**Background**

Owners of private pools want the floor, walls and waterline cleaned without brushing by hand or connecting a hose to the pool's pump. We need a corded robotic pool cleaner that does this alone. It will use our existing poolside supply and floating cable.

**Goals**

- Clean floor, walls and waterline, on tile, plaster and liner, and turn on the spot.
- Travel at 9 m/min or more and filter at least 15 m³/h.
- Hold back sand down to 60 µm and carry 1 kg of wet debris.
- Let one person empty it at the pool's edge without tools.
- Let a dealer replace worn running parts with hand tools.

**Constraints**

- Volume: 20,000 a year.
- Factory cost: at most €250, without supply and cable.
- Size, ready to carry: at most 450 mm long, 520 mm wide and 500 mm high.
- Mass, drained: at most 12 kg.
- Sealing: IP68 at 5 m depth.
- Environment: chlorinated water up to 35 °C, and storage in the sun.
- Life: 900 hours, as two-hour cycles over three seasons.
- Supply: 29 V DC, 200 W; 7 A continuous, 15 A for 5 s.
- Cable: 18 m long, 12 mm across, three cores of 1.5 mm². The third core carries commands.
- Lifting out of the pool, full of water: 180 N.
- Pull on the cable: 100 N, upward or sideways.

---

**What holds it on a wall**

A climbing robot must be almost weightless in water and be pressed on by its own jet. At 17 m³/h through a 68 mm duct the water leaves at 1.3 m/s, so the thrust is 4.7 kg/s × 1.3 m/s = 6 N. I aim for a wet weight of about 4 N, using twelve foam floats, the four largest placed high. Holding on a wall then needs a friction coefficient of 4/6 = 0.67, so the surfaces that touch the wall matter more than motor torque.

**Pump in the middle, a filter on each side**

The pump stands upright at the centre. One large filter beside it would move the pump about 54 mm off centre. Over the 322 mm between roller axles, the 6 N would then split 4 to 2, and one end would lose a third of its grip. Two narrow filters keep the jet central.

From the middle outward come the motor box (48.5 mm to its flange), a filter from 58 to 112 mm, the base wall at 116 mm, and a roller sweeping from 121 to 201 mm. That gives 402 mm of length.

**One motor and one track per side**

Turning on the spot needs two independent drives. A motor for each of the four half rollers would add two gearmotors and two shaft seals, which the cost target speaks against. Instead, one track per side drives the front and rear half rollers and a middle brush.

The 15-tooth pulley moves 150 mm per turn, so 70 rpm gives 10.5 m/min. I allow 0.3 N·m for each middle brush. Through its 55:15 gear and 43 mm wheel radius this takes 26 N from the track. Half of the 4 N weight and of some 7 N of rubbing brings that to 32 N, or 0.76 N·m at the pulley's 23.9 mm radius. The gearmotor gives 2.5 N·m rated and 5 N·m peak; the surplus is for friction from the track's own tension, not yet calculated, and for jammed debris.

The track is endless TPU, 24 × 4 mm, without cord or tensioner. It is moulded 925 mm long for a 938 mm path. At 48 MPa modulus it pulls 96 mm² × 1.4% × 48 = 65 N. At the rated 105 N, the slack side of a new track keeps 65 − 52 = 13 N; what creep leaves of it must be tested. At peak it goes slack, so two guide wheels stand 0.7 mm off the lugs on the pulley and stop the 2.6 mm teeth from climbing out.

A floating hexagon pin joins motor and pulley, so track pull does not load the gearmotor's bearings. The pulley runs in a ball bearing on the wheel cover and a plain journal in the side frame.

**Rollers that scrub and grip**

Each roller is split, so its halves can counter-rotate in a turn. A half carries a finned TPE mat and a 26 mm wide PVA sponge ring. The sponge soaks and adds no lift. Mat, ring and track lugs all reach 40 mm from the axle, level with the floor. The ring's surface runs 40/30.2 = 1.3 times as fast as the track, which scrubs but also wears the ring.

**Moving the water**

The 66 mm impeller has a lead of 49 mm per turn. At 2,800 rpm, without slip, its 3,260 mm² annulus would pass 27 m³/h; I count on 17. Against 0.05 bar that is 24 W of water power from an 85 W motor. A deck roofs the room around the filters, so the pump draws through them.

**Keeping 5 m of water out**

All three motors and the board share one dry box of PP-GF30. Brushless motors would last longer, but the €250 target and only 900 hours of life favour brushed ones.

At 0.5 bar I check the thinnest panel, the 3 mm lid. Taken as a strip over 75 mm, it sees 0.75 × 0.05 × (75/3)² = 23 MPa, about a third of the material's strength when cold; creep in the warm box is still to be worked out. Each shaft leaves through a hard-anodised aluminium flange, which holds the seals and carries motor heat to the water. The pump has two seals in tandem and each gearmotor one.

**Emptying and lifting**

A door underneath would make the owner turn over 10.5 kg plus water. Two lids on top open instead, and each filter lifts out by a grip. The cloth is 50 µm. Each lid has clips that release its rod when it is forced.

The handle carries two floats of nearly 2 N each (2,300 mm² × 94 mm of foam). They hold the robot upright at the waterline. Each leg locks in one of four notches 22 mm apart; unequal notches set the floats askew, to make it creep sideways.

At 180 N each handle stub carries 90 N. Over 22 mm, its hollow 15 mm section sees 1,980 N·mm / 288 mm³ = 7 MPa; loaded at its tip, 54 mm out, 17 MPa. Acetal yields at about 60 MPa.

**Cable and power**

A ribbed clamp on two posts of the motor box takes the cable's pull past the plug. A rubber guard turns with the cable. At full rating the robot draws 6.8 A, or 197 W at the supply. The peaks add to 9 + 2 × 2.7 = 14.4 A. Leads inside the box are looped so that its lid can hang 80 mm below while plugged in.

**Materials and moulds**

At 20,000 a year, moulding suits nearly every plastic piece:

- ASA for the skin, against sun.
- ABS for the chassis.
- Acetal for wheels and plain bearings.
- PP for the filters.

Draft, slides and even walls follow from this. One side frame, filter holder and axle support each serve both places, which saves moulds. Motor flanges are turned, axle tubes sawn from PVC tube, and sponge rings sliced. Seals, motors, connector, ball bearings and filter cloth are bought.

**Building and servicing it**

1. Close and pressure-test the motor unit, then screw it into the base.
2. Fit the right side frame, rollers, axle tubes and left side frame.
3. Add the brush gears, pulleys and tracks. The guide wheels stretch the tracks as they go on; wheel covers follow.
4. Fit the deck, cable, aprons, top frame, lids and shells.
5. Fit the filters, slot rims and handle.

For a new track, the handle, rims, shell and wheel cover come off with a screwdriver, and the guide wheels are pulled off their posts.

**Check against the brief**

- Floor, walls and waterline: to be tested with clean filters on tile, plaster and liner. Walls are missed with a full load of sand: 1 kg wet adds about 5 N under water, and 9 N of weight is more than 6 N of thrust can hold. The controller should therefore start each cycle on the walls and waterline, with emptied filters, and leave the floor and its sand for last, which isn't programmed yet; how much load it can take up a wall before it slips is to be tested. The miss stays open: the thrust must rise, or the buyer agree to this order.
- Turning on the spot: the two independent drives allow it; grip in the turn is to be tested.
- Speed: met, 10.5 against 9 m/min, at rated torque.
- Flow: 17 m³/h estimated, to be tested.
- Sand to 60 µm: cloth met at 50 µm. The holder seats on its intake without a gasket, so leakage there is to be tested, and a seal added if sand passes.
- Debris, 1 kg: to be tested. Each filter has only about 0.5 litre between its pleats, and must grow if 1 kg of wet leaves doesn't fit.
- Emptying without tools: met in layout, as lids, filters and caps open by hand; the forces are to be tested.
- Dealer service: met for the tracks; for mats and sponge rings, taking the snapped rollers apart is to be tested.
- Size: met, 402 × about 465 × 438 mm with the handle in its highest notch, against 450 × 520 × 500 mm.
- Mass: to be weighed; about 10.5 kg is expected. The 4 N left under water is a small difference between this 103 N and the lift, so it is to be tested.
- IP68 at 5 m: to be tested. The planned 0.5 bar box test equals the working depth and leaves no margin, so its pressure must be raised.
- Chlorine, heat and sun: to be tested, acetal above all.
- Life of 900 hours: to be tested on brushes, seals and sponge. The sponge slips 0.32 × 10.5 m/min × 54,000 min = 180 km, so it needs a change interval.
- Supply: to be tested. Full rating takes 197 of the 200 W, and the summed peaks 14.4 of the 15 A, so both margins are thin and the controller must cap the total current.
- Lifting at 180 N: to be tested. The stubs hold at 17 MPa at worst, but the handle frame, slot rims and their screws are not worked out, and must be before release.
- Cable pull of 100 N: to be tested.
- Cost: not costed yet; the €250 has to be shown before moulds are ordered. Brushed motors, two track drives and shared mouldings serve it.

Two more weak spots remain. With a roller jammed, I estimate that an axle arm moves out 1.7 mm. Each arm therefore holds the tube by 5 mm, of which 3.3 mm are then left; a hold of 3 mm would keep only 1.3 mm. At motor stall a guide wheel's plastic bearing sees about 320 N. Both need tests. Whether that bearing's static rating covers the load, or a stronger one that withstands chlorine is needed, has still to be worked out; the model has the plastic one.

design.py (build123d, millimetres) builds the pieces and their assembly, and ends with product, the parts list, where each made piece names the folder of its shop programs. Its other words: bodies: what moves as one, the first standing still; joins: how the copies of a body hold; joints: a tree, each at 0 in the pose drawn; stops: copies that meet at the end of a range; couples: gears, screws, belts and cables; rolls: how it runs on the floor; cables: drawn only; order: each copy with the way it comes from, and how far; show: about six seconds of the product at work; along: threaded on before the wire is fixed; bends: pressed aside as the other moves; limbs: a latch, tab or flap that bends as part of its piece; yearly: how many are made in a year; spec: the ratings, loads, sizes and flows of such a product; drives: what moves each axis; tools: tool points with their payload. Part 1 of 3:

FILE: design.py
"""Robotic pool cleaner: tracked, three motors, two top-loading filters. X forward, Y to the left, Z up."""

import math
from functools import cache

from build123d import *


WALL, DRAFT, SEAM, CHAMFER, LAND = 3, 0.7, 0.5, 0.5, 2.6  # a land is the part of a seat that has no draft
SIDES = ENDS = (1, -1)  # left and right; front and rear
ROUND = -1  # as a corner's radius: as large as its neighbours allow
PILOT, CLEAR, BOSS, GRIP = 2.7, 3.9, 7.5, 12  # for 3.5 thread-forming screws: pilot, clearance, boss, pilot's depth

# Skin: control points (x, y, z) of the left half, one line from crown to floor, lines from nose to tail
SKIN = [
    [(24, 0, 243), (50, 0, 240), (85, 0, 227), (118, 0, 208), (143, 0, 182), (151, 0, 155), (153, 0, 132), (158, 0, 112), (172, 0, 97), (197, 0, 85), (213, 0, 60), (211, 0, 30), (203, 0, 12), (199, 0, 0)],
    [(23, 6, 243), (49, 18, 240), (84, 35, 226), (117, 48, 207), (142, 53, 181), (150, 54, 155), (152, 54, 132), (157, 54, 112), (171, 55, 97), (196, 55, 85), (212, 55, 60), (210, 55, 30), (202, 55, 12), (198, 55, 0)],
    [(22, 11, 243), (46, 34, 240), (80, 68, 225), (112, 92, 204), (138, 101, 180), (147, 103, 155), (150, 103, 132), (154, 103, 112), (168, 104, 97), (193, 105, 85), (209, 106, 60), (207, 106, 30), (199, 106, 12), (195, 106, 0)],
    [(19, 15, 243), (41, 49, 240), (71, 95, 225), (102, 127, 204), (125, 139, 180), (133, 141, 155), (137, 142, 132), (143, 144, 112), (161, 147, 97), (189, 150, 85), (206, 153, 60), (204, 153, 30), (196, 151, 12), (191, 147, 0)],
    [(15, 19, 243), (33, 59, 240), (59, 114, 225), (85, 152, 206), (104, 168, 183), (110, 172, 156), (114, 174, 132), (124, 176, 112), (150, 179, 97), (183, 186, 86), (200, 190, 58), (198, 192, 30), (188, 187, 14), (180, 168, 0)],
    [(11, 22, 243), (23, 66, 240), (43, 125, 227), (63, 169, 212), (77, 185, 192), (82, 189, 164), (87, 191, 137), (95, 192, 114), (123, 195, 93), (152, 200, 72), (165, 205, 47), (166, 203, 23), (162, 192, 11), (156, 172, 0)],
    [(6, 23, 243), (11, 71, 240), (22, 131, 230), (34, 176, 218), (42, 193, 199), (45, 196, 172), (49, 197, 146), (57, 197, 123), (82, 205, 100), (107, 211, 77), (120, 212, 50), (124, 205, 29), (123, 187, 17), (121, 171, 0)],
    [(0, 24, 243), (-1, 72, 241), (1, 132, 233), (5, 178, 221), (8, 195, 203), (9, 198, 176), (10, 199, 152), (14, 199, 133), (28, 213, 118), (46, 218, 92), (59, 218, 61), (61, 207, 44), (61, 181, 34), (62, 171, 0)],
    [(-4, 24, 243), (-11, 72, 242), (-17, 131, 234), (-23, 177, 222), (-27, 195, 203), (-29, 198, 178), (-31, 199, 156), (-33, 199, 139), (-35, 215, 129), (-32, 220, 100), (-26, 220, 70), (-24, 207, 56), (-24, 180, 48), (-23, 171, 0)],
    [(-8, 23, 243), (-20, 70, 242), (-36, 128, 235), (-50, 173, 222), (-58, 191, 204), (-61, 195, 179), (-64, 196, 155), (-70, 196, 135), (-81, 211, 119), (-90, 216, 92), (-92, 216, 61), (-91, 206, 43), (-88, 184, 33), (-88, 172, 0)],
    [(-12, 21, 243), (-28, 66, 242), (-52, 122, 233), (-73, 165, 221), (-84, 182, 203), (-88, 186, 176), (-91, 188, 150), (-101, 189, 127), (-120, 200, 104), (-139, 206, 78), (-149, 208, 48), (-149, 206, 24), (-146, 192, 12), (-142, 174, 0)],
    [(-16, 18, 243), (-36, 58, 241), (-65, 111, 232), (-93, 150, 219), (-107, 165, 200), (-111, 169, 172), (-115, 172, 145), (-126, 175, 121), (-151, 181, 99), (-183, 187, 85), (-200, 192, 57), (-199, 194, 30), (-189, 188, 14), (-179, 170, 0)],
    [(-19, 15, 243), (-43, 48, 241), (-76, 93, 231), (-107, 124, 216), (-124, 137, 195), (-132, 140, 169), (-136, 141, 143), (-143, 144, 119), (-161, 147, 99), (-189, 150, 85), (-206, 153, 60), (-204, 153, 30), (-196, 151, 12), (-191, 147, 0)],
    [(-22, 11, 243), (-47, 35, 241), (-83, 67, 231), (-115, 91, 215), (-137, 100, 194), (-145, 103, 168), (-148, 104, 142), (-153, 104, 119), (-168, 104, 99), (-193, 105, 85), (-209, 106, 60), (-207, 106, 30), (-199, 106, 12), (-195, 106, 0)],
    [(-23, 6, 243), (-50, 18, 241), (-86, 35, 231), (-119, 48, 216), (-141, 54, 194), (-149, 54, 167), (-151, 54, 142), (-156, 54, 119), (-171, 55, 99), (-196, 55, 85), (-212, 55, 60), (-210, 55, 30), (-202, 55, 12), (-198, 55, 0)],
    [(-24, 0, 243), (-51, 0, 241), (-87, 0, 231), (-120, 0, 217), (-142, 0, 194), (-150, 0, 167), (-152, 0, 142), (-157, 0, 119), (-172, 0, 99), (-197, 0, 85), (-213, 0, 60), (-211, 0, 30), (-203, 0, 12), (-199, 0, 0)],
]
CROWN_Z = SKIN[0][0][2]

# Shells and aprons
PANEL_Y, SKIRT_Y, LIP_X = 104, 192, 186  # half width of aprons and lid fronts; flat skirt; lip over the rollers
WAIST = [(260, 138), (134, 138, ROUND), (96, 152, ROUND), (55, 172, ROUND), (0, 187, ROUND), (-90, 180, ROUND), (-140, 166, ROUND), (-260, 166)]  # (x, z) of the seam under the top frame
WHEEL_ARCH = [(LIP_X, 90), (LIP_X, 140, 12), (177, 151, 12), (177, 186.5, 8), (270, 187.5), (270, 90)]  # (x, y)
HEM = [(260, 42), (166, 15, 70), (126, 25, 2)]  # (x, z) of the shell's lower edge beside a wheel
SKIRT = {1: [(121, 23), (111, 12, 3)], -1: [(121, 24), (118, 17.4, 3)]}  # (x, z); the left skirt is deeper and notched
SKIRT_NOTCH, SCALLOP = [(28, 10), (20, 20, 1), (-2, 20, 1), (-10, 10)], (9.5, 24)  # (x, z); the hem's relief under each axle: z, diameter
CLIP_X, CLIP_Z, CLIP_W, CLIP_H = (-96, -32, 32, 96), 22, 11, 3
HOOK_Y, HOOK_T, HOOK_BARB = 178, 1.6, 0.85
SHELL_PIN, SHELL_PIN_D, SHELL_POST_Y = (105, 126), 4.4, 165  # (x, z)
SHELL_SCREW, SHELL_TAB_Z, SHELL_TAB_T = (123.5, 90), 117, 1.8  # (x, y)
LID_FOOT_Z = {1: WAIST[0][1], -1: WAIST[-1][1]}
ROD_D, ROD_L, ROD_X, ROD_DROP = 5, 207, {1: 144.5, -1: -139.5}, 7.5
RECESS_H, RECESS_Y = 15, 100
APRON_SCREW, APRON_WELL = (124.5, 70), 6.9  # (x, y), and the room round it

# Top frame and lids
LID_EDGE = {1: [(PANEL_Y, 120), (PANEL_Y + 1.5, 166, 20), (168, 188, ROUND), (182, 203, ROUND), (184, 270)],
            -1: [(PANEL_Y - 0.7, 148), (PANEL_Y + 1.2, 192, 18), (172, 206, ROUND), (181, 212, ROUND), (184, 270)]}  # (y, z)
LID_PLAN = {1: [(55, 0), (55, 24, ROUND), (38, 44, ROUND), (21.5, 52, ROUND), (21.5, 100), (21.5, 120, ROUND), (31, 166, ROUND), (48, 184, ROUND), (70, 196), (260, 196)],
            -1: [(-55, 0), (-55, 24, ROUND), (-42, 42, ROUND), (-31, 50, ROUND), (-31, 100), (-31, 120, ROUND), (-29, 172, ROUND), (-42, 185, ROUND), (-70, 196), (-260, 196)]}  # (x, y) at the crown
LID_OPEN = {1: 92, -1: 82}
CATCH_Y, CATCH_W, CATCH_Z, CATCH_T, CATCH_BARB = 88, 10, 208, 2, 2.5
CATCH_ROOT_Z, CATCH_BEND, CATCH_RAMP, CATCH_GAP = 230, 4, 35, 0.6
EAR_R, EAR_MOUTH, EAR_SLIT = 6.8, 4.4, (1.2, 12)
SCOOP = {1: ([(30, 158, 7), (37, 180, ROUND), (48, 206, 7), (63, 206, 7), (66, 175, 7), (56, 158, 7)], 197),
         -1: ([(-24, 158, 7), (-23, 180, ROUND), (-31, 206, 7), (-51, 206, 7), (-57, 175, 7), (-52, 158, 7)], 205)}  # finger scoops: plan, floor
SCOOP_BLEND = 6
TOP_SCREW, TOP_SEAT_Z = (67, 162), 194  # (x, y)
OUTLET_D, DUCT_D, DUCT_Z, GRILLE_Z = 78, 68, 182, 234
GUARD_AT, GUARD_D, GUARD_FLANGE_D, GUARD_SLOTS, CABLE_D = (-14, 55), 22, 29, 7, 12
GUARD_HOLE_D, CLAMP_Z, CLAMP_BORE, CLAMP_RIB_D, CLAMP_SCREW_X = 25, (216, 231), 11.4, 10.2, 11.5
CLAMP_HEADING, CLAMP_FOOT_Y, CLAMP_FOOT_Z, CLAMP_ROOM_D = -50, 18.5, 197.3, 46
SPINE_RIBS_X, SPINE_RIB = (-20, -2.6, 7, 16), [(75, 225), (147, 214), (147, 250)]  # (y, z)
GUARD_SEAT_Z, GUARD_BEND_R, GUARD_BEND, GUARD_HEADING = 241, 36, 60, -58

# Handle
SLOT = [(43, 178.5), (5, 184), (-38, 186)]  # (x, z) of the slot's centre line
SLOT_R, RIM_WALL, RIM_PLATE, RIM_SCREWS = 12.5, 2.2, 3, [(47.6, 181), (-42.1, 188.8)]  # screws in (x, z)
PIVOT, STUB_D, STUB_SEAT_D, STUB_Y = (14, 184), 14, 15.4, (153.6, 217, 219)  # tip, collar, end
SHIFT_ANGLE, SHIFT_PITCH, SHIFT_NOTCHES, HANDLE_SWING = 5, 22, (-2, -1, 0, 1), (-102, 112)
STRIP_T, STRIP_W, STRIP_PRELOAD, STRIP_BUMP, STRIP_ENDS = 1.6, 30, 0.5, 2.6, (-62.7, 40.2)
STRIP_REST, RAIL_Y, STUB_TAB = 3.2, 186, 13
HANDLE_SIDE = [(25.5, 172, 11), (30, 230, ROUND), (35.3, 300, ROUND), (35.3, 410, 36), (-1, 429, 50), (-22, 436, 6), (-29, 412, 40), (-31, 388, 12), (-8, 360, 32), (-3, 290, ROUND), (2, 172, 11)]  # (x, z)
HANDLE_OUT = [(218, 150), (227, 290, ROUND), (221, 392, 90), (197, 450)]  # (y, z)
HANDLE_WINDOW = [(207, 140), (208, 250, ROUND), (208, 356, 38), (90, 375, 420)]  # (y, z)
HANDLE_WALL, HANDLE_BEVEL_X, LEG_SCREW = 2.4, 30, (13, 316)
GRIP_X, GRIP_Z, GRIP_STEP = 9, 402, 1.7
GRIP_NOTCH = {45: [(61, GRIP_Z - 1.5, 12), (90, 426, 60), (170, 437)], -45: [(51, GRIP_Z + 1.5, 3), (52, 436, 18), (170, 441)]}  # (y, z) at two x
GRIP_RELIEF = [(92, 345), (84, 376, ROUND), (60, 393, 10), (57, GRIP_Z + 4)]  # (y, z), behind the grip
CAP_CROWN, CAP_WALL, CAP_RIB, CAP_TAB = 7, 2, (-6, 10, 397, 398.8), (11, 16.5, 172.2, 174.4)  # the last two: x, x, z, z
FLOAT_Y, FLOAT_SIDE = (104, 198), [(31, 378.5, 3), (31.2, 407.5, 30), (-2, 424.8, 40), (-18, 429.3, 3), (-24.6, 411, 30), (-26.2, 390, 6), (-16.5, 378.5, 2)]

# Running gear; a wheel's height is its distance from the robot's middle plane
AXLE, AXLE_D, AXLE_BORE, AXLE_END_Y, AXLE_LEAD = (161, 40), 16, 12, 193, 1  # (x, z); the end leaves 5 of hold in each arm
PULLEY, GUIDE = (0, 123), (54.6, 105.5)  # (x, z)
TOOTH_PITCH, TRACK_TEETH, WHEEL_TEETH, PULLEY_TEETH, BRUSH_WHEEL_TEETH, GUIDE_R = 10, 94, 19, 15, 27, 23
TRACK_Y, BELT_T, TOOTH_H, LUG_T, LUG_TAPER, TRACK_SHORT = (158, 182), 4, 2.6, 6, 3.5, 2.2  # the last: by which it falls short of each end wheel and the pulley
RUN_Z = AXLE[1] - WHEEL_TEETH * TOOTH_PITCH / math.tau  # the pitch line of the lower run, whose lugs all stand on the floor
BRUSH_WHEEL_Z = RUN_Z + BRUSH_WHEEL_TEETH * TOOTH_PITCH / math.tau
FLANGE_R, FLANGE_SEAT_D, TUBE_Y, TUBE_D, TUBE_SEAT_D, SEAT_L = 32, 48, (6.5, 148), 44, 39, 8
MAT_D, BRUSH_R, FINS, FIN_T, FIN_PITCH, FIN_SLIT, RING_Y, RING_BORE = 48, AXLE[1], 14, 1.4, 26, 1.6, (94, 120), 46
FINGER_PITCH, FINGER_W, FINGER_T, SEAM_SLOT = 12, 6.4, 1.8, (1.8, 8)
BEARING_BORE, BEARING_D, BEARING_W, BEARING_SPLIT = 17, 30, 7, 21.2  # 6903
GUIDE_BEARING_Y, PULLEY_BEARING_Y, COVER_Y, COVER_T, COVER_SEAT_Y = 166.5, 177, 185, 2.4, 177.3
HEX, HEX_PIN_Y, HEX_PLAY, HEX_FLOAT = 8, (137, 165.5), 0.35, 1  # play across the flats and at each end
JOURNAL_D, PRESS, BEAD, WHEEL_BARB = 15, 0.08, 0.5, 14
HEX_CORNERS = round(2 * HEX / math.sqrt(3), 2)
MODULE, RING_TEETH, PINION_TEETH, GEAR_W = 1.25, 55, 15, 8
MIDDLE_Z = BRUSH_WHEEL_Z - MODULE * (RING_TEETH - PINION_TEETH) / 2
MIDDLE_R, MIDDLE_Y, MIDDLE_SHAFT_Y, MIDDLE_TIP_D = 27.7, (7, 137.7), (0.5, 6, 163), 6
POST_D, POST_ROOT_D, POST_BORE, POST_END_Y = 11, 20, 12, 183

# Chassis
FLOOR_Z, BASE_X, FRAME_Y, SHELF_Z, CHASSIS_WALL = 16, 116, 149, 112, 4
FRAME_OUT_Y = FRAME_Y + CHASSIS_WALL
CHANNEL_X, CHANNEL_Z = 30.5, 58
NOSE_D, NOSE_L, NOSE_PLAY, NOSE_SLACK = 7, 1.6, 0.2, 0.8  # the pilots round screws that locate frames, motor unit and wheel covers
SHELF_PLAN = [(136, FRAME_Y + 1), (147, 120, ROUND), (153, 70, ROUND)]
FRAME_SIDE = [(123, FLOOR_Z, 3), (123, 88, ROUND), (131, 100, 6), (131, 116, 2), (118.5, 116), (118.5, 147, ROUND), (111, 172, ROUND), (96, 186, ROUND), (70, 203, ROUND), (25, 219, ROUND)]  # (x, z)
FRAME_SCREWS = [(109.5, 23), (124.5, SHELF_Z - WALL / 2)]  # (x, z)
ARM_Y, ARM_SIDE = (186, 188.7), [(120, 27), (174, 27.4, 12.5), (174, 52.6, 12.5), (120, 63)]
ARM_RIB_PLAN = [(90, FRAME_OUT_Y - 1), (90, 184), (118, 197.5, 10), (138, 197.5, 10), (151, 190.3), (152, 187.5), (122, 187.5), (122, FRAME_OUT_Y - 1)]  # (x, y)
ARM_RIBS = [(85, 36), (155, 36), (155, 38.6), (85, 38.6)], [(85, 59.8), (120, 59.8), (155, 53), (155, 56.2), (120, 63), (85, 63)]  # (x, z) at their roots
SUPPORT_SCREWS_X, SIDE_FLOAT = (125, 141), (47, 89, 24, 60, 188.8)  # x, x, z, z, outer y
INTAKE, INTAKE_SIZE, DRAIN, DRAIN_D = (87, -52), (18, 120), (78, 82), 68
DECK_X, DECK_Z, RIDGE_X, RIDGE_Z, DECK_SCREW, DECK_WELL_R = 117.2, 173, 54.3, 197, (124.5, 35), 5
DECK_CORNER = (116.8, FRAME_Y, 150), (10, 5, 3)  # a point of the bevel that clears the skin, and its normal
DECK_FLOAT_Y, DECK_FLOAT_LEG, ROLLER_FLOAT = (78, 136), (42, 85), (18, 38, 124)  # a leg's inner y and foot z; bore, outside, length

# Motor unit
BOX_X, BOX_Y, BOX_R, BOX_WALL = 33.2, 135, 8, 4  # inside, at the joint
BOX_LID_Z, BOX_JOINT_Z, BOX_ROOF_Z, PUMP_FACE_Z, TURRET_Y = 64, 69.4, 147, 162, (-33, 72)
BOX_FLANGE, BOX_FOOT, GASKET_D = (48.5, 148.5), (43, 141.5), 3
BOX_NOSES = [(BOX_FOOT[0], side * BOX_FOOT[1]) for side in SIDES]  # the left one in a hole, the right one in a slot
BOX_SCREWS = [(x, y) for x in (-43, 43) for y in (-108, -66, -22, 22, 66, 108)] + [(x, y) for x in (-32.3, 32.3) for y in (-142.9, 142.9)]
DRIVE_D, DRIVE_L, DRIVE_FACE_Y, DRIVE_PCD, DRIVE_SHAFT_D, DRIVE_SHAFT_L, DRIVE_SEAL_D = 42, 98, 134, 35, 12, 14, 22
PUMP_D, PUMP_L, PUMP_PCD, PUMP_SHAFT_D, PUMP_SHAFT_Z, PUMP_SEAL_D, SEAL_W = 60, 88, 44, 8, 198, 19, 7
SOCKET_D, PLUG_D, PLUG_H, PLUG_NUT = 16, 24, 46, (21, 14)  # the nut: across its flats, high
SEAT_T, COLLAR_T, CORD_D, CORD_SEAT = 5, 3, 2.5, (3.2, 2)  # the wall under a motor flange, its collar, its O-ring's cord and the groove's width and depth
DRIVE_FLANGE, PUMP_FLANGE, FLANGE_PIN = (42, 53, 12.5), (52, 69, 17.5), (31.6, 3.2)  # spigot, collar, length; the pump flange's pin hole: radius, diameter
DRIVE_SPIGOT_D, PUMP_SPIGOT_D, SPIGOT_L, SEAL_GRIP, SEALING_WASHER_T, MOTOR_HOLE_D = 19, 16, 3, 0.2, 1, 4.5
IMPELLER_D, BLADES, BLADE_SWEEP, BLADE_Z, BLADE_T = 66, 3, 96, (186, 199), 2
BAG_SIZE, BAG_Y = (44, 64, 12), -88
BOARD_SIZE, BOARD_AT, BOARD_HOLE, BOARD_T = (58, 92), (0, 84, 77), (24, 41), 1.6
PLUGS = {"supply": (-22, 2), "pump": (-22.8, -24), "left": (24, 12), "right": (24, -20)}  # on the board

# Filters
FILTER_X, FILTER_Y, FILTER_Z, FILTER_HALF, FILTER_LEAN, FILTER_WALL = 85, 129, (30, 184), 22, 5, 2.4
FLAP_Z, FLAP_T, FLAP_SCREW, FLAP_HOLE_D, FLAP_LIFT = 42, 1.5, (-13, 45), 3.6, 60
PANEL_T, PANEL_RIM, PANEL_H, PANEL_FOOT, PLEATS = 2.2, 8.2, 151.7, 19, 21
STUDS, STUD_L, STUD_T, STUD_H = (28, 62, 96), 14, 3, 1.6  # up a panel's side, where it hooks onto the holder
LATCH_Z, LATCH_W, LATCH_REACH = 154, 8, 2.2
FILTER_WELL, FILTER_FLANGE, FILTER_GRIP = (27.2, 133.5), 1.6, (45, 198)  # half sizes of the deck's opening; the cap's overlap; (y, z)


# Geometry that the pieces share


def tan(angle):
    return math.tan(math.radians(angle))


def polar(r, angle, about=(0, 0)):
    return about[0] + r * math.cos(math.radians(angle)), about[1] + r * math.sin(math.radians(angle))


def point(u, v, w, axis):
    """(u, v) across the axis and w along it."""
    return Vector(*{"X": (w, u, v), "Y": (u, w, v), "Z": (u, v, w)}[axis])


def flipped(points, su=1, sv=1):
    return [(su * u, sv * v, *rest) for u, v, *rest in points]


def both(points, su=-1, sv=1):
    """A whole outline from its half."""
    return points + [p for p in flipped(points, su, sv)[::-1] if p not in points]


def rect(u0, u1, v0, v1, r=0):
    return [(u0, v0, r), (u1, v0, r), (u1, v1, r), (u0, v1, r)]


def hexagon(across_flats):
    return [polar(across_flats / math.sqrt(3), 60 * k) for k in range(6)]


def outline(points, w=0, axis="Z", grow=0):
    """A closed wire through corners (u, v) or (u, v, radius), moved outward by grow."""
    flat = [Vector(p[0], p[1]) for p in points]
    sense = math.copysign(1, sum(a.cross(b).Z for a, b in zip(flat, flat[1:] + flat[:1])))
    corners = []
    for k, p in enumerate(flat):
        before, after = p - flat[k - 1], flat[(k + 1) % len(flat)] - p
        a, b = before.normalized(), after.normalized()
        turn = math.atan2(a.cross(b).Z, a.dot(b))
        lean, r = math.tan(abs(turn) / 2), points[k][2] if len(points[k]) > 2 else 0
        p = p + Vector(a.Y + b.Y, -a.X - b.X) * (sense * grow / (1 + a.dot(b)))
        if r and lean > 1e-4:
            r = 0.45 * min(before.length, after.length) / lean if r == ROUND else r
            r = max(r + math.copysign(1, turn) * sense * grow, 0.2)
            corners.append([p - a * r * lean, p + (b - a).normalized() * r * (math.hypot(1, lean) - 1), p + b * r * lean])
        else:
            corners.append([p])
    corners, edges = [[point(q.X, q.Y, w, axis) for q in c] for c in corners], []
    for c, following in zip(corners, corners[1:] + corners[:1]):
        edges += [Edge.make_three_point_arc(*c)] if len(c) > 1 else []
        edges.append(Edge.make_line(c[-1], following[0]))
    return Wire(edges)


def prism(points, start, end, axis="Z", draft=DRAFT, grow=0):
    """An outline extruded from start to end, narrowing by the draft."""
    root = outline(points, start, axis, grow)
    if not draft:
        return Solid.extrude(Face(root), point(0, 0, end - start, axis))
    return Solid.make_loft([root, outline(points, end, axis, grow - abs(end - start) * tan(draft))], ruled=True)


def peg(at, d, start, end, axis="Z", draft=DRAFT):
    """A round boss or hole, d across at start, narrowing by the draft."""
    plane, height = Plane(point(*at, start, axis), z_dir=point(0, 0, end - start, axis)), abs(end - start)
    return Solid.make_cone(d / 2, d / 2 - height * tan(draft), height, plane) if draft else Solid.make_cylinder(d / 2, height, plane)


def turned(profile, at=(0, 0), axis="Z"):
    """A profile of (radius, height) revolved."""
    face = Face(Wire.make_polygon([point(at[0] + r, at[1], w, axis) for r, w in profile]))
    return Solid.revolve(face, 360, Axis(point(*at, 0, axis), point(0, 0, 1, axis)))


def pilot(at, start, way, axis="Z", depth=GRIP):
    """A thread-forming screw's hole with its lead-in, from the face at start."""
    r = PILOT / 2
    return turned([(0, start - way), (r + 0.4, start - way), (r + 0.4, start), (r + 0.05, start + way * 0.6), (r + 0.05 - depth * tan(0.55), start + way * depth), (0, start + way * depth)], at, axis)


def nose(at, start, way, axis="Z"):
    """A pilot round a screw's hole, standing on the face at start."""
    r, end = NOSE_D / 2, start + way * NOSE_L
    return turned([(0, start - way), (r, start - way), (r, end - way * 0.4), (r - 0.4, end), (0, end)], at, axis)


def nose_seat(at, start, way, axis="Z"):
    r, end = (NOSE_D + NOSE_PLAY) / 2, start + way * NOSE_L
    return turned([(0, start), (r + 0.4, start), (r, start + way * 0.4), (r, end), (0, end)], at, axis)


def long_hole(at, d, slack, start, end, axis="Z", draft=0):
    """A hole drawn out by (u, v) each way, which takes up the scatter of two mouldings."""
    (u, v), r = at, d / 2
    return prism(rect(u - r - slack[0], u + r + slack[0], v - r - slack[1], v + r + slack[1], r - 0.05), start, end, axis, draft)


def bead(r, depth):
    """A spigot that snaps into a round mouth, as (radius, way in)."""
    return [(r - 0.15, 0), (r - 0.1, depth - 2.7), (r + BEAD, depth - 2), (r + BEAD, depth - 1.4), (r - 0.5, depth)]


def bead_seat(r, depth):
    """The mouth for that spigot: lead-in, lip and groove."""
    return [(r + 0.5, 0), (r + 0.05, 0.6), (r, depth - 2.75), (r + BEAD + 0.1, depth - 2.1), (r + BEAD + 0.1, depth - 1.2), (r - 0.2, depth + 0.3)]


def mirrored(shape, side):
    return shape if side > 0 else shape.mirror(Plane.XZ)


def blend(points, t):
    """A cubic B-spline of the points at t, counted from the second point."""
    k = min(int(t), len(points) - 4)
    f = t - k
    weights = ((1 - f) ** 3, 3 * f**3 - 6 * f * f + 4, -3 * f**3 + 3 * f * f + 3 * f + 1, f**3)
    return [sum(w * p[i] for w, p in zip(weights, points[k:k + 4])) / 6 for i in range(3)]


@cache
def skin(inset=0, joint=0):
    """The body's outer form as one solid, or the room inset inside it. The loft's rings close at that line of SKIN."""
    beyond = lambda a, b: [2 * p - q for p, q in zip(a, b)]
    lines = SKIN + [[(x, -y, z) for x, y, z in line] for line in SKIN[-2:0:-1]]
    lines = [[beyond(*line[:2]), *line, beyond(line[-1], line[-2])] for line in lines[joint:] + lines[:joint]]
    lines, around, down = lines[-1:] + lines + lines[:2], 2 * len(lines), 2 * len(SKIN[0]) - 1
    rings = []
    for row in range(down):
        ring, lower = [[blend(line, row / 2 + step) for line in lines] for step in (0, 0.001)]
        points = []
        for k in range(around):
            p = Vector(blend(ring, k / 2))
            p -= (Vector(blend(lower, k / 2)) - p).normalized().cross(Vector(blend(ring, k / 2 + 0.001)) - p).normalized() * inset
            points.append(Vector(p.X, p.Y, {0: CROWN_Z - inset, down - 1: inset}.get(row, p.Z)))
        rings.append(Wire([Edge.make_spline(points, periodic=True, parameters=list(range(around + 1)))]))
    return Solid.make_loft(rings)


SIDE_JOINT = 8  # a line of SKIN on the flank, clear of lids and aprons


# Shells, aprons, top frame and lids: each is what its show face and its stock have in common


def slot_outline():
    """The outside of a slot rim, in (x, z)."""
    front, middle, rear = SLOT
    rise, fall = [math.degrees(math.atan2(a[1] - b[1], a[0] - b[0])) for a, b in ((front, middle), (middle, rear))]
    corner, r = SLOT_R * math.sqrt(2), SLOT_R - 0.2
    return [(*polar(corner, rise - 45, front), r), (*polar(corner, rise + 45, front), r), (middle[0], middle[1] + SLOT_R, 300),
            (*polar(corner, fall + 135, rear), r), (*polar(corner, fall + 225, rear), r), (middle[0], middle[1] - SLOT_R, 300)]


def wheel_arches():
    return [prism(flipped(WHEEL_ARCH, end), -30, 120, draft=0) for end in ENDS]


@cache
def shell_face():
    with BuildPart() as face:
        add(skin())
        add(prism(rect(-150, 150, -10, 66), 160, SKIRT_Y, "Y", 0))
        add([prism(rect(x - CLIP_W / 2, x + CLIP_W / 2, CLIP_Z - CLIP_H / 2 + 0.2, CLIP_Z + CLIP_H / 2 - 0.2), HOOK_Y + 3, SKIRT_Y + 4, "Y", -1) for x in CLIP_X], mode=Mode.SUBTRACT)
    return face.part


def shell_tab(end):
    """A shelf that reaches in behind the apron, where it is screwed to the base from above with the lid open."""
    x, y = SHELL_SCREW
    plan = [(x - 3.7, y - 5), (x + 4.5, y - 5), (x + 6, PANEL_Y + 1), (160, PANEL_Y + 1), (160, 185), (x - 4.6, 185)]
    slab = prism(flipped(rect(100, 170, SHELL_TAB_Z, SHELL_TAB_Z + SHELL_TAB_T), end), y - 5, 185, "Y", -0.5, -0.05)
    return slab & prism(flipped(plan, end), SHELL_TAB_Z - 5, SHELL_TAB_Z + 5, draft=0)


def shell_holes():
    return [peg((end * SHELL_SCREW[0], SHELL_SCREW[1]), CLEAR, SHELL_TAB_Z - 0.5, SHELL_TAB_Z + WALL, draft=-DRAFT) for end in ENDS]


@cache
def shell_stock(side):
    edge = HEM + SKIRT[side]
    foot = CLIP_Z + CLIP_H / 2 - 0.2
    hook = [(HOOK_Y, foot + 0.4), (HOOK_Y + 2.4, foot - HOOK_BARB), (HOOK_Y + 3.5, foot - HOOK_BARB), (HOOK_Y + 3.5, foot - 0.3), (SKIRT_Y - 1, foot - 0.3), (SKIRT_Y - 1, foot + HOOK_T + 0.2), (HOOK_Y, foot + HOOK_T)]
    with BuildPart() as stock:
        add(prism([(x, z - SEAM, *r) for x, z, *r in WAIST[::-1]] + both(edge), PANEL_Y, 240, "Y", 0))
        add(prism(slot_outline(), 170, 245, "Y", 0, grow=0.3), mode=Mode.SUBTRACT)
        add(wheel_arches() + [peg((end * AXLE[0], SCALLOP[0]), SCALLOP[1], 170, 210, "Y", 0) for end in ENDS], mode=Mode.SUBTRACT)
        if side > 0:
            add(prism(SKIRT_NOTCH, 170, 210, "Y", 0), mode=Mode.SUBTRACT)
        add(prism(rect(-148, 148, -12, 64), 90, SKIRT_Y - WALL, "Y", 0), mode=Mode.SUBTRACT)
        add(skin(WALL), mode=Mode.SUBTRACT)
        add([prism(hook, x - CLIP_W / 2 + 1, x + CLIP_W / 2 - 1, "X", 0) for x in CLIP_X])
        for end in ENDS:  # a rib that keeps the axle in its arms, a socket for the side frame's pin, and a tab
            add(prism(flipped(rect(AXLE[0] - 0.8, AXLE[0] + 0.8, AXLE[1] - 5, AXLE[1] + 5), end), AXLE_END_Y + 2.2, 210, "Y", -DRAFT))
            at = (end * SHELL_PIN[0], SHELL_PIN[1])
            add([peg(at, SHELL_PIN_D + 3.6, SHELL_POST_Y, 200, "Y", -DRAFT), shell_tab(end)])
            add([peg(at, SHELL_PIN_D + 0.5, SHELL_POST_Y, SHELL_POST_Y + 13 - 3 * end, "Y"), peg(at, SHELL_PIN_D + 1.5, SHELL_POST_Y, SHELL_POST_Y + 1, "Y", 45)], mode=Mode.SUBTRACT)
        add(shell_holes(), mode=Mode.SUBTRACT)
    return stock.part


def shell(side):
    with BuildPart() as piece:
        add(shell_face())
        add(shell_stock(side), mode=Mode.INTERSECT)
    return mirrored(piece.part, side)


def make_left_shell():
    return shell(1)


def make_right_shell():
    return shell(-1)


def rod_at(end):
    return ROD_X[end], LID_FOOT_Z[end] - ROD_DROP


def rod_holes(end, d, start):
    return [peg(rod_at(end), d, side * start, side * 150, "Y", 0) for side in SIDES]


@cache
def apron_face(end):
    top, back = LID_FOOT_Z[end] - SEAM, abs(ROD_X[end]) - 7.5
    floor, wells = top - RECESS_H, [(end * APRON_SCREW[0], side * APRON_SCREW[1]) for side in SIDES]
    with BuildPart() as face:
        add(skin(joint=SIDE_JOINT))
        add(prism(rect(-250, 250, -250, 250), top, 260, draft=0), mode=Mode.SUBTRACT)
        add(prism(flipped(rect(back, 200, -RECESS_Y, RECESS_Y, 1), end), floor, top + 2, draft=-1), mode=Mode.SUBTRACT)
        add(prism(flipped(rect(0, back - WALL, -250, 250), end), floor, top + 2, draft=-1), mode=Mode.SUBTRACT)
        add([peg(at, 8, SHELF_Z + WALL, floor + 1, draft=-DRAFT) for at in wells], mode=Mode.SUBTRACT)
        add([peg(at, CLEAR, SHELF_Z - 2, SHELF_Z + WALL + 1, draft=-DRAFT) for at in wells], mode=Mode.SUBTRACT)
    return face.part


@cache
def apron_stock(end):
    top, back = LID_FOOT_Z[end] - SEAM, abs(ROD_X[end]) - 7.5
    floor, half = top - RECESS_H, PANEL_Y - 0.3
    with BuildPart() as stock:
        add(prism(flipped(rect(APRON_SCREW[0] + 5, LIP_X + 0.5, -half, half), end), top + 1, 75, draft=0.6))
        add(skin(WALL, SIDE_JOINT), mode=Mode.SUBTRACT)
        add(prism(flipped(rect(back - WALL - 1, 170, -half, half), end), top + 1, floor - WALL, draft=0.6))
        for side in SIDES:  # wells for the screws
            x, y = APRON_SCREW[0], side * APRON_SCREW[1]
            add(prism(flipped(rect(x - APRON_WELL, back, y - 11, y + 11, 4), end), floor + 1, floor - WALL))
            add(peg((end * x, y), 12.4, SHELF_Z, floor - 1, draft=-DRAFT))
    return stock.part


def apron(end):
    with BuildPart() as piece:
        add(apron_face(end))
        add(apron_stock(end), mode=Mode.INTERSECT)
        add(rod_holes(end, ROD_D + 0.2, RECESS_Y - 2), mode=Mode.SUBTRACT)
    return piece.part


def make_front_apron():
    return apron(1)


def make_rear_apron():
    return apron(-1)


def lid_room(end, grow=0):
    """What a lid takes out of the top frame."""
    with BuildPart() as room:
        add(prism(both(LID_PLAN[end], 1, -1), CROWN_Z + 4, 110, draft=3, grow=grow))
        add(prism(both(LID_EDGE[end]), 0, end * 250, "X", 0, grow=grow), mode=Mode.INTERSECT)
    return room.part


def catch_x(end):
    """The back of a lid's catches."""
    return abs(LID_PLAN[end][4][0]) + 4


def ear_holes(end):
    """The ears are slit clips: a lid that is forced past its stop comes off its rod unharmed."""
    (x, z), d = rod_at(end), ROD_D + 0.3
    back = abs(x) - d / 2 + 0.05
    cuts = [rect(abs(x), abs(x) + 12, z - EAR_MOUTH / 2, z + EAR_MOUTH / 2), rect(back, back + EAR_SLIT[0], z, z + EAR_SLIT[1], 0.5)]
    return [hole.fuse(*(prism(flipped(cut, end), side * (RECESS_Y - 6), side * 150, "Y", 0) for cut in cuts)) for side, hole in zip(SIDES, rod_holes(end, d, RECESS_Y - 6))]


@cache
def lid_face(end):
    x = catch_x(end)
    slope = [(x + u, CATCH_Z + 0.1 + (u + CATCH_GAP) * tan(CATCH_RAMP)) for u in (-4, 1)]  # a pull of about 25 N cams the catches aside
    ramp = [(x - 14, slope[0][1]), *slope, (x + 1, 255), (x - 14, 255)]
    with BuildPart() as face:
        add(skin(joint=SIDE_JOINT))
        for side in SIDES:
            window = prism(flipped(rect(x - 12, x, CATCH_Y - CATCH_W / 2 - 1, CATCH_Y + CATCH_W / 2 + 1), end, side), CATCH_Z - 3, 250, draft=-DRAFT)
            add(window & prism(flipped(ramp, end), side * 70, side * 110, "Y", 0), mode=Mode.SUBTRACT)
    return face.part


@cache
def lid_stock(end):
    (x, z), back = rod_at(end), catch_x(end)
    ear = flipped([(abs(x) - EAR_R, z - EAR_R, EAR_R - 0.3), (abs(x) + EAR_R, z - EAR_R, EAR_R - 0.3), (abs(x) + EAR_R + 0.5, z + 45), (abs(x) - 8, z + 45)], end)
    barb = back - CATCH_BARB
    catch = [(back + 0.3, CATCH_Z - 6), (back + CATCH_T, CATCH_Z - 6), (back + CATCH_T + 0.4, 245), (barb - 0.3, 245), (barb, CATCH_Z - 1.8)]
    with BuildPart() as stock:
        add(lid_room(end, -SEAM))
        add(prism(rect(-255, 255, -250, 250), 100, LID_FOOT_Z[end] + 0.6, draft=0), mode=Mode.SUBTRACT)
        add(skin(WALL, SIDE_JOINT), mode=Mode.SUBTRACT)
        for side in SIDES:  # hinge ears, catches, and ribs that keep the filter from floating up
            plan = flipped(rect(100, 170, RECESS_Y - 3.3, RECESS_Y - 0.8), end, side)
            add(prism(ear, side * 90, side * 110, "Y", 0) & prism(plan, z - 8, z + 50, draft=-0.5))
            plan = flipped(rect(0, 60, CATCH_Y - CATCH_W / 2, CATCH_Y + CATCH_W / 2), end, side)
            add(prism(flipped(catch, end), side * 70, side * 110, "Y", 0) & prism(plan, CATCH_Z - 7, 246, draft=-0.55))
            add(prism(flipped(rect(FILTER_X - 7, FILTER_X + 7, FILTER_GRIP[0] - 11.4, FILTER_GRIP[0] - 10), end, side), FILTER_GRIP[1] + 0.8, 246, draft=-0.55))
    return stock.part


def lid(end):
    with BuildPart() as piece:
        add(lid_face(end))
        add(lid_stock(end), mode=Mode.INTERSECT)
        add(ear_holes(end), mode=Mode.SUBTRACT)
    return piece.part


def make_front_lid():
    return lid(1)


def make_rear_lid():
    return lid(-1)


def make_lid_rod():
    with BuildPart() as piece:
        Cylinder(ROD_D / 2, ROD_L)
        chamfer(piece.edges().filter_by(GeomType.CIRCLE), CHAMFER)
    return piece.part


def top_pockets():
    """Plan, floor and blend of the finger scoops and of the screw seats under the lids."""
    x, y = TOP_SCREW
    seats = [(flipped(rect(x - 6, x + 6, y - 5.5, y + 9, 3), end), TOP_SEAT_Z + WALL, 0) for end in ENDS]
    return [(flipped(plan, 1, side), floor, r) for side in SIDES for plan, floor, r in [*((*scoop, SCOOP_BLEND) for scoop in SCOOP.values()), *seats]]


def pocket(plan, floor, top, r, grow=0):
    """Widens upward, from a floor that is blended into its walls."""
    room = prism(plan, floor, top, draft=-3, grow=grow)
    return room.fillet(r + grow, room.edges().group_by(Axis.Z)[0]) if r else room


def at_barbs(shape):
    """Three barbs hold the grille, each between two of its spokes."""
    return [shape.rotate(Axis.Z, 15 + 120 * k) for k in range(3)]


@cache
def top_frame_face():
    outlet = [(0, DUCT_Z - 5), (DUCT_D / 2, DUCT_Z - 5), (DUCT_D / 2 + 0.7, GRILLE_Z), (OUTLET_D / 2, GRILLE_Z), (OUTLET_D / 2, GRILLE_Z + WALL), (OUTLET_D / 2 + 0.4, GRILLE_Z + 5), (OUTLET_D / 2 + 5, CROWN_Z + 1), (0, CROWN_Z + 1)]
    with BuildPart() as face:
        add(skin())
        for end in ENDS:
            pedestals = [prism(plan, floor, 150, draft=-3, grow=1) for plan, floor, _ in top_pockets() if plan[0][0] * end > 0]
            pedestals += [prism(flipped(rect(20, 54, 150, 161), end, side), SCOOP[end][1] + 11, 150, draft=-3) for side in SIDES]
            pedestals += [prism(flipped(rect(10, catch_x(end) - CATCH_GAP - 0.7, CATCH_Y - CATCH_W / 2, CATCH_Y + CATCH_W / 2), end, side), 249, 150, draft=-1) for side in SIDES]  # the strikers' faces
            add(lid_room(end).cut(*pedestals), mode=Mode.SUBTRACT)
        for plan, floor, r in top_pockets():
            add(pocket(plan, floor, 240, r), mode=Mode.SUBTRACT)
        add([peg((end * TOP_SCREW[0], side * TOP_SCREW[1]), CLEAR, TOP_SEAT_Z - 2, TOP_SEAT_Z + 4, draft=-DRAFT) for end in ENDS for side in SIDES], mode=Mode.SUBTRACT)
        add(turned(outlet).rotate(Axis.Z, 90), mode=Mode.SUBTRACT)
        add([peg(GUARD_AT, GUARD_HOLE_D, GUARD_SEAT_Z - WALL, GUARD_SEAT_Z + 1, draft=-DRAFT), peg(GUARD_AT, GUARD_FLANGE_D + 0.6, GUARD_SEAT_Z, 246, draft=-3)], mode=Mode.SUBTRACT)
    return face.part


@cache
def top_frame_stock():
    duct = [(0, DUCT_Z), (DUCT_D / 2 + 2.5, DUCT_Z), (DUCT_D / 2 + 3.2, GRILLE_Z - WALL), (OUTLET_D / 2 + 2.5, GRILLE_Z - WALL), (OUTLET_D / 2 + 2.7, 250), (0, 250)]
    with BuildPart() as stock:
        add(prism(WAIST + [(-260, 260), (260, 260)], -240, 240, "Y", 0))
        add(prism(slot_outline(), -245, 245, "Y", 0, grow=0.3), mode=Mode.SUBTRACT)
        add(skin(WALL), mode=Mode.SUBTRACT)
        for plan, floor, r in top_pockets():
            add(pocket(plan, floor - WALL, 250, r, 2.4))
        add([prism(flipped(rect(x - 1, x + 1, TOP_SCREW[1] + 10, 200), -1, side), TOP_SEAT_Z + 0.5, 240, draft=-0.5) for x in (TOP_SCREW[0] - 4, TOP_SCREW[0] + 4) for side in SIDES])
        for end in ENDS:  # strikers for the lids' catches
            add([prism(flipped(rect(catch_x(end) - 4.2, catch_x(end) + 4, CATCH_Y - CATCH_W / 2, CATCH_Y + CATCH_W / 2), end, side), CATCH_Z + 0.2, 246, draft=-DRAFT) for side in SIDES])
        add(turned(duct).rotate(Axis.Z, 90))
        add(at_barbs(prism(rect(OUTLET_D / 2 - 1.4, OUTLET_D / 2 + 1.3, -5.5, 5.5), GRILLE_Z - 5, GRILLE_Z + 2.65, draft=3)), mode=Mode.SUBTRACT)
        add(peg(GUARD_AT, GUARD_FLANGE_D + 3, GUARD_SEAT_Z - WALL, 250, draft=-3))
        room = peg(GUARD_AT, CLAMP_ROOM_D, 210, GUARD_SEAT_Z - WALL)  # four ribs under the spine, which clear the cable clamp
        add([(prism(both(SPINE_RIB), x - 3, x + 3, "X", 0) & prism(rect(x - 0.7, x + 0.7, -146, 146), 213, 250, draft=-0.5)) - room for x in SPINE_RIBS_X])
    return stock.part


def make_top_frame():
    with BuildPart() as piece:
        add(top_frame_face())
        add(top_frame_stock(), mode=Mode.INTERSECT)
    return piece.part


# Handle


def handle_span():
    """All that lies between the handle's caps."""
    return prism(both(HANDLE_OUT), -80, 80, "X", 0)


def handle_window(grow=0):
    """The opening under the grip, narrowest where its front bevel begins."""
    waist = HANDLE_BEVEL_X - 0.6 * grow
    rings = ((-55, (waist + 55) * tan(DRAFT)), (waist, 0), (waist + 14, 13))
    return Solid.make_loft([outline(both(HANDLE_WINDOW), x, "X", grow + flare - (waist - LEG_SCREW[0]) * tan(DRAFT)) for x, flare in rings], ruled=True)


def grip_notch(grow=0):
    return Solid.make_loft([outline(both(half + [(half[-1][0], 460)]), x, "X", grow) for x, half in GRIP_NOTCH.items()], ruled=True)


def grip_relief(grow=0):
    return prism(both(GRIP_RELIEF), GRIP_X + grow, -55, "X", -1, grow)


def grip_steps(grow=0):
    """Three steps round the grip's front edge."""
    return [prism(both([(59.5 + 1.2 * k, GRIP_Z - 1 - GRIP_STEP * k, 12 + k), (100 + 2 * k, 440)]), 20 + 3.6 * k - grow, 45, "X", -1, grow) for k in (1, 2, 3)]


def grip_pockets():
    """The grip is cored from behind."""
    return [prism(rect(y, y + 29, GRIP_Z - 23.8, GRIP_Z - low, 2), GRIP_X - 2, front, "X") for y in (-45.5, -14.5, 16.5) for low, front in ((3.4, 22), (5.2, 25.6), (7, 29.2), (8.8, 32))]


@cache
def handle_hollow():
    """The left leg's channel and float chamber, open to the side."""
    with BuildPart() as hollow:
        add(prism(HANDLE_SIDE, 232, 48.2, "Y", 0.55, -HANDLE_WALL + 0.2))
        add([handle_window(HANDLE_WALL), grip_notch(HANDLE_WALL), grip_relief(HANDLE_WALL)], mode=Mode.SUBTRACT)
        add(grip_steps(HANDLE_WALL - 0.6), mode=Mode.SUBTRACT)
        add(prism([(PIVOT[0] + u, PIVOT[1] + v) for u, v in both([(22, -24), (22, 1), (9.5, 4.5), (3.8, 11), (3.8, STUB_TAB + 3.8)])], 200, STUB_Y[1], "Y"), mode=Mode.SUBTRACT)
        add([prism(rect(1, 5, 362, top), 66, end, "Y", 0.55) for top, end in ((385, FLOAT_Y[0] - 0.2), (FLOAT_SIDE[0][1], 150))], mode=Mode.SUBTRACT)  # the float's stop and rest
        add([peg(PIVOT, STUB_SEAT_D, 200, STUB_Y[1] + 1, "Y", 0), peg(LEG_SCREW, CLEAR, 205, 220, "Y", 0), pilot((PIVOT[0], PIVOT[1] + STUB_TAB), STUB_Y[1], -1, "Y", 8.3)])
        add(prism(rect(*CAP_TAB[:2], 168, CAP_TAB[3]), STUB_Y[1] + 0.5, 232, "Y", -DRAFT, 0.3))  # a notch for prising the cap off
    return hollow.part


@cache
def handle_blank():
    with BuildPart() as blank:
        add(prism(HANDLE_SIDE, -240, 240, "Y", 0))
        add(handle_window(), mode=Mode.SUBTRACT)
        add(handle_span(), mode=Mode.INTERSECT)
        add([grip_notch(), grip_relief()], mode=Mode.SUBTRACT)
        add(grip_steps(), mode=Mode.SUBTRACT)
        add(grip_pockets(), mode=Mode.SUBTRACT)
    return blank.part


def make_handle_frame():
    with BuildPart() as piece:
        add(handle_blank())
        add([mirrored(handle_hollow(), side) for side in SIDES], mode=Mode.SUBTRACT)
    return piece.part


def chords(points, grow, heights):
    """The lowest and highest u of an outline in (u, v), at each of those v."""
    line = outline(points, grow=grow).positions([k / 800 for k in range(801)])
    for v in heights:
        cuts = [a.X + (b.X - a.X) * (v - a.Y) / (b.Y - a.Y) for a, b in zip(line, line[1:]) if (a.Y < v) != (b.Y < v)]
        yield min(cuts), max(cuts)


@cache
def cap_dome(inset=0):
    """The cap's crowned form: an ellipse at each height of the leg, sunk to its middle in the frame."""
    box = outline(HANDLE_SIDE, grow=-1.6 - inset).bounding_box()
    heights = [box.min.Y + box.size.Y * (0.7 * (1 - math.cos(math.pi * k / 44)) / 2 + 0.3 * k / 44) for k in range(45)]
    sections = []
    for z, (x0, x1), (_, y) in zip(heights, chords(HANDLE_SIDE, -1.1 - inset, heights), chords(both(HANDLE_OUT), 0, heights)):
        half = (x1 - x0) / 2
        crown = CAP_CROWN * math.tanh(half / 11) + 0.6
        ring = [Vector((x0 + x1) / 2 + half * math.sin(t), y - 0.6 - inset - crown * math.cos(t), z) for t in (k * math.pi / 8 for k in range(16))]
        sections.append(Wire([Edge.make_spline(ring, periodic=True, parameters=list(range(17)))]))
    return Solid.make_loft(sections)


def cap_posts():
    """The screw's boss, a pin that enters the stub, and a rib that keeps the float."""
    start = HANDLE_WINDOW[1][0] + HANDLE_WALL
    boss = peg(LEG_SCREW, BOSS - 0.3, start, 230.8, "Y", -DRAFT) - pilot(LEG_SCREW, start, 1, "Y", 19.4)
    pin = turned([(3.1, STUB_Y[1] - 2), (4.1, STUB_Y[1] - 2), (4.4, STUB_Y[1] - 1.5), (4.5, 228), (3, 228)], PIVOT, "Y")
    return [boss, pin & cap_dome(CAP_WALL / 2), prism(rect(*CAP_RIB), FLOAT_Y[1], 224.2, "Y", -0.5)]

def cap(side):
    with BuildPart() as piece:
        add(cap_dome())
        add(cap_dome(CAP_WALL), mode=Mode.SUBTRACT)
        add(handle_span(), mode=Mode.SUBTRACT)
        add(cap_posts() + [prism(rect(*CAP_TAB), STUB_Y[1] + 1.2, STUB_Y[2] + 1.2, "Y", 0)])
    return mirrored(piece.part, side)


def make_left_cap():
    return cap(1)


def make_right_cap():
    return cap(-1)


def make_handle_float():
    half = (FLOAT_Y[1] - FLOAT_Y[0]) / 2
    with BuildPart() as piece:
        add([prism(FLOAT_SIDE, 0, side * half, "Y", 1, 1.2) for side in SIDES])
    return piece.part


def make_handle_stub():
    """Slips into the leg and is screwed to it by a tab on its collar."""
    tip, collar, end = STUB_Y
    r, big = STUB_D / 2, STUB_SEAT_D / 2 - 0.06
    with BuildPart() as piece:
        add(turned([(0, tip), (r - 0.5, tip), (r - 0.05, tip + 0.5), (big, collar), (big + 1.6, collar), (big + 1.6, end), (5, end), (4.65, end - 0.6), (4, tip + 3), (0, tip + 3)]))
        add(prism([(big - 1, -4), (STUB_TAB + 4, -4, 3.9), (STUB_TAB + 4, 4, 3.9), (big - 1, 4)], collar, end, draft=0))
        add(peg((STUB_TAB, 0), CLEAR, collar, end, draft=-DRAFT), mode=Mode.SUBTRACT)
    return piece.part


def along_slot(points):
    """From (forward, up) along the handle's line of shift to (x, z)."""
    return [(*polar(math.hypot(u, v), math.degrees(math.atan2(v, u)) - SHIFT_ANGLE, PIVOT), *rest) for u, v, *rest in points]


def strip_seats():
    """Slits in a slot rim that hold the latch strip's ends."""
    top = STRIP_BUMP - STUB_D / 2
    ends = ((STRIP_ENDS[0] - 0.25, STRIP_ENDS[0] + 8), (STRIP_ENDS[1] - 8, STRIP_ENDS[1] + 0.25))
    return [prism(along_slot(rect(*end, top - STRIP_T - 0.17, top + 0.5)), FRAME_OUT_Y - 0.5, FRAME_OUT_Y + STRIP_W + 0.2, "Y", 0.55) for end in ends]


def slot_rim(side):
    back, r = FRAME_OUT_Y, STUB_D / 2 + 0.25
    first, last = SHIFT_NOTCHES[0] * SHIFT_PITCH, SHIFT_NOTCHES[-1] * SHIFT_PITCH
    with BuildPart() as piece:
        add(prism(slot_outline(), back, 202, "Y", grow=0.25))
        add(skin().moved(Location((0, 1.2, 0))), mode=Mode.INTERSECT)
        add(prism(slot_outline(), back + RIM_PLATE, 204, "Y", -DRAFT, -RIM_WALL - 0.5), mode=Mode.SUBTRACT)
        below = prism(slot_outline(), back - 1, back + RIM_PLATE + 1, "Y", 0, -RIM_WALL - 0.55) & prism(along_slot(rect(-90, 90, -30, -3.9)), back - 2, 160, "Y", 0)
        add([below, prism(along_slot(rect(first - r, last + r, -r, r, r - 0.05)), back - 1, 160, "Y", 0)], mode=Mode.SUBTRACT)
        rail = prism(along_slot(rect(first - 2, last + 2, r - 0.02, r + 6)), back + RIM_PLATE - 1, RAIL_Y, "Y")  # bears the stub when the robot is carried
        rests = [prism(along_slot(rect(u + way * STRIP_REST, u - way * 4, -14, -5.2)), back, back + STRIP_W, "Y") for u, way in zip(STRIP_ENDS, (1, -1))]
        add([block & prism(slot_outline(), back, RAIL_Y + 1, "Y", 0, -1.2) for block in (rail, *rests)])
        add(strip_seats(), mode=Mode.SUBTRACT)
        add([peg(at, CLEAR, back - 1, back + RIM_PLATE + 1, "Y", -DRAFT) for at in RIM_SCREWS], mode=Mode.SUBTRACT)
    return mirrored(piece.part, side)


def make_left_slot_rim():
    return slot_rim(1)


def make_right_slot_rim():
    return slot_rim(-1)


def make_latch_strip():
    """A wavy leaf with a notch for each place of the handle."""
    low, high = STRIP_PRELOAD - STUB_D / 2, STRIP_BUMP - STUB_D / 2
    top = [(STRIP_ENDS[0], high), *((k * SHIFT_PITCH + u, v) for k in SHIFT_NOTCHES for u, v in ((-5.4, high), (-1.8, low), (1.8, low), (5.4, high))), (STRIP_ENDS[1], high)]
    with BuildPart() as piece:
        add([prism(top + [(u, v - STRIP_T) for u, v in top[::-1]], 0, way * STRIP_W / 2, draft=0.5) for way in (1, -1)])
    return piece.part


# Tracks, wheels and brushes


def pitch_r(teeth):
    return teeth * TOOTH_PITCH / math.tau


@cache
def track_path():
    """The bends in the track's order: centre, pitch radius (negative where the lugs run on it), the headings at which the track comes and goes, and the length before it."""
    guide, x = -(GUIDE_R + RUN_Z), AXLE[0] - TRACK_SHORT
    wheels = [((x, AXLE[1]), pitch_r(WHEEL_TEETH)), (GUIDE, guide), ((0, PULLEY[1] - TRACK_SHORT), pitch_r(PULLEY_TEETH)),
              ((-GUIDE[0], GUIDE[1]), guide), ((-x, AXLE[1]), pitch_r(WHEEL_TEETH))]
    runs = []
    for (a, ra), (b, rb) in zip(wheels, wheels[1:] + wheels[:1]):
        span = math.dist(a, b)
        runs.append((math.atan2(b[1] - a[1], b[0] - a[0]) - math.asin((rb - ra) / span), math.sqrt(span**2 - (rb - ra) ** 2)))
    path, length = [], 0
    for k, (centre, r) in enumerate(wheels):
        comes, sense = runs[k - 1][0], math.copysign(1, r)
        wrap = sense * (sense * (runs[k][0] - comes) % math.tau)
        path.append((centre, r, comes, comes + wrap, length))
        length += r * wrap + runs[k][1]
    return path, length


def on_track(s, out=0, ahead=0):
    """The point at length s along the pitch line, moved outward and ahead."""
    (x, z), r, comes, goes, start = [wheel for wheel in track_path()[0] if wheel[4] <= s][-1]
    round_it = min(s - start, r * (goes - comes))
    heading, ahead = comes + round_it / r, ahead + s - start - round_it
    return x + (r + out) * math.sin(heading) + ahead * math.cos(heading), z - (r + out) * math.cos(heading) + ahead * math.sin(heading)


def track_teeth():
    """The length along the pitch line at each inner tooth; every other one has a lug."""
    return [(k + 0.5) * track_path()[1] / TRACK_TEETH for k in range(TRACK_TEETH)]


def wheel_phase(index):
    """The angle at which that wheel of the path has a groove."""
    _, r, comes, goes, start = track_path()[0][index]
    tooth = min(track_teeth(), key=lambda s: abs(s - start - r * (goes - comes) / 2))
    return math.degrees(comes + (tooth - start) / r) - 90


def brush_wheel_phase():
    """The angle at which the brush wheel has a groove, over a tooth of the lower run."""
    x = min((x for x, z in map(on_track, track_teeth()) if z < AXLE[1]), key=abs)
    return math.degrees(x / pitch_r(BRUSH_WHEEL_TEETH)) - 90


def make_track():
    """TPU of 95 Shore A, moulded 925 long for a path of 938, so that it lies in its end wheels and pulley as drawn and pulls about 65 N when stretched on.
    The guide wheels stand 0.7 off the pulley's wrap and hold its teeth in."""
    half, belt = (TRACK_Y[1] - TRACK_Y[0]) / 2, BELT_T / 2

    def rim(out):
        arcs = [[Vector(polar(r + out, math.degrees(h) - 90, centre)) for h in (comes, (comes + goes) / 2, goes)] for centre, r, comes, goes, _ in track_path()[0]]
        return Wire([edge for a, b in zip(arcs, arcs[1:] + arcs[:1]) for edge in (Edge.make_three_point_arc(*a), Edge.make_line(a[-1], b[0]))])

    places = [Plane(on_track(s), x_dir=Vector(on_track(s, 1)) - Vector(on_track(s)), z_dir=(0, 0, 1)).location for s in track_teeth()]
    tooth = prism(both([(0.5 - belt, 2.3), (-belt - TOOTH_H, 1.2)], 1, -1), -half, half, draft=0)
    lug = prism(both([(0, half), (belt + 1, half), (RUN_Z, half - LUG_TAPER, 2.5)], 1, -1), -LUG_T, LUG_T, "Y", 0) & prism(both([(0, LUG_T / 2 + 0.4), (RUN_Z + 1, LUG_T / 2 - 0.4)], 1, -1), -2 * half, 2 * half, draft=0)
    with BuildPart() as piece:
        add(Solid.extrude(Face(rim(belt), [rim(-belt)]).moved(Location((0, 0, -half))), (0, 0, 2 * half)))
        add([tooth.moved(place) for place in places])
        add([lug.moved(place) for place in places[::2]])
    return piece.part


def toothed(teeth, start, end):
    """A drum with grooves for the track's teeth, narrowing from start to end."""
    r = pitch_r(teeth) - BELT_T / 2
    groove = prism([(r - TOOTH_H - 0.2, -1.35), (r + 0.6, -2.8), (r + 0.6, 2.8), (r - TOOTH_H - 0.2, 1.35)], start, end, draft=-0.5)
    return peg((0, 0), 2 * r, start, end, draft=0.5).cut(*(groove.rotate(Axis.Z, 360 * k / teeth) for k in range(teeth)))


def spokes(count, inner, outer, start, end, thick=2):
    spoke = prism(rect(inner, outer, -thick / 2, thick / 2), start, end, draft=0.5)
    return [spoke.rotate(Axis.Z, 360 * k / count) for k in range(count)]


def drive_lugs(start, end, grow=0):
    """What keys a roller tube to its wheel and hub."""
    return [prism(rect(way * (TUBE_SEAT_D / 2 - 1 - grow * 10), way * (TUBE_D / 2 - 0.9 + grow * 20), -4 - grow, 4 + grow), start, end, draft=1) for way in (1, -1)]


def make_end_wheel():
    foot, face, end = TUBE_Y[1], TRACK_Y[0] - 0.4, TRACK_Y[1] + 0.3
    spigot, bore, room = [(r, foot - way) for r, way in bead(TUBE_SEAT_D / 2, SEAT_L)], AXLE_D / 2 + 0.2, FLANGE_SEAT_D / 2
    with BuildPart() as piece:
        add(toothed(WHEEL_TEETH, face, end))
        add(turned([(0, face), (room - 0.6, face), *((r, end - way) for r, way in bead_seat(room, 5)[::-1]), (0, end)]), mode=Mode.SUBTRACT)
        with BuildSketch(Plane.XZ):
            Polygon((bore, face - 1.8), (bore + 0.8, face - 2.6), (17.4, face - 2.6), (17.6, foot - SEAT_L), spigot[-1], (TUBE_SEAT_D / 2 - 0.2, foot - SEAT_L + 1), spigot[0], (20.9, foot), (21, face - 2.6), (FLANGE_R - 2.8, face - 2.6),
                    (FLANGE_R - 2.6, foot), (FLANGE_R - 0.5, foot), (FLANGE_R, face - 3), (FLANGE_R, face - 1), (FLANGE_R - 1, face), (bore + 2.6, face), (bore + 2.35, end - SEAT_L), (bore + 0.3, end - SEAT_L), align=None)
        revolve(axis=Axis.Z)
        add(turned([(18, foot - SEAT_L), *spigot[:0:-1], (18, foot - 5)]) & prism(rect(-WHEEL_BARB / 2, WHEEL_BARB / 2, -30, 30), foot - SEAT_L, foot, draft=0))
        add(spokes(6, bore + 1.2, room + 1, face, end - SEAT_L - 1) + drive_lugs(face - 2, foot - 4.8))
    return piece.part


def make_wheel_flange():
    face, seat, bore = TRACK_Y[1] + 0.3, FLANGE_SEAT_D / 2, AXLE_D / 2 + 0.2
    with BuildPart() as piece:
        with BuildSketch(Plane.XZ):
            Polygon((bore, face - 3.3), (bore + 0.7, face - 4), (bore + 2.2, face - 4), (bore + 2.3, face + 0.8), (seat - 2.3, face + 0.8), (seat - 2, face - 5), *((r, face - way) for r, way in bead(seat, 5)[::-1]), (FLANGE_R - 0.5, face),
                    (FLANGE_R - 0.6, face + 1.4), (FLANGE_R - 1.4, face + 2.2), (25.5, face + 2.2), (25, face + 3.2), (bore + 0.5, face + 3.2), (bore + 0.1, face + 2.7), align=None)
        revolve(axis=Axis.Z)
    return piece.part


def make_roller_hub():
    foot, seat, bore = TUBE_Y[0], TUBE_SEAT_D / 2, AXLE_D / 2 + 0.2
    with BuildPart() as piece:
        with BuildSketch(Plane.XZ):
            Polygon((bore + 0.8, 2.4), (bore + 2.6, 2.4), (bore + 2.7, foot - 2.5), (FLANGE_R - 0.8, foot - 2.5), (FLANGE_R, foot - 1.7), (FLANGE_R + 0.05, foot), *((r, foot + way) for r, way in bead(seat, SEAT_L)),
                    (seat - 2, foot + SEAT_L), (seat - 2.2, foot), (bore + 2.5, foot), (bore + 2.4, foot + SEAT_L), (bore + 0.5, foot + SEAT_L), (bore + 0.1, foot + SEAT_L - 0.5), (bore, foot), (bore + 0.05, 3.2), align=None)
        revolve(axis=Axis.Z)
        add(drive_lugs(foot - 0.5, foot + 4.8))
    return piece.part
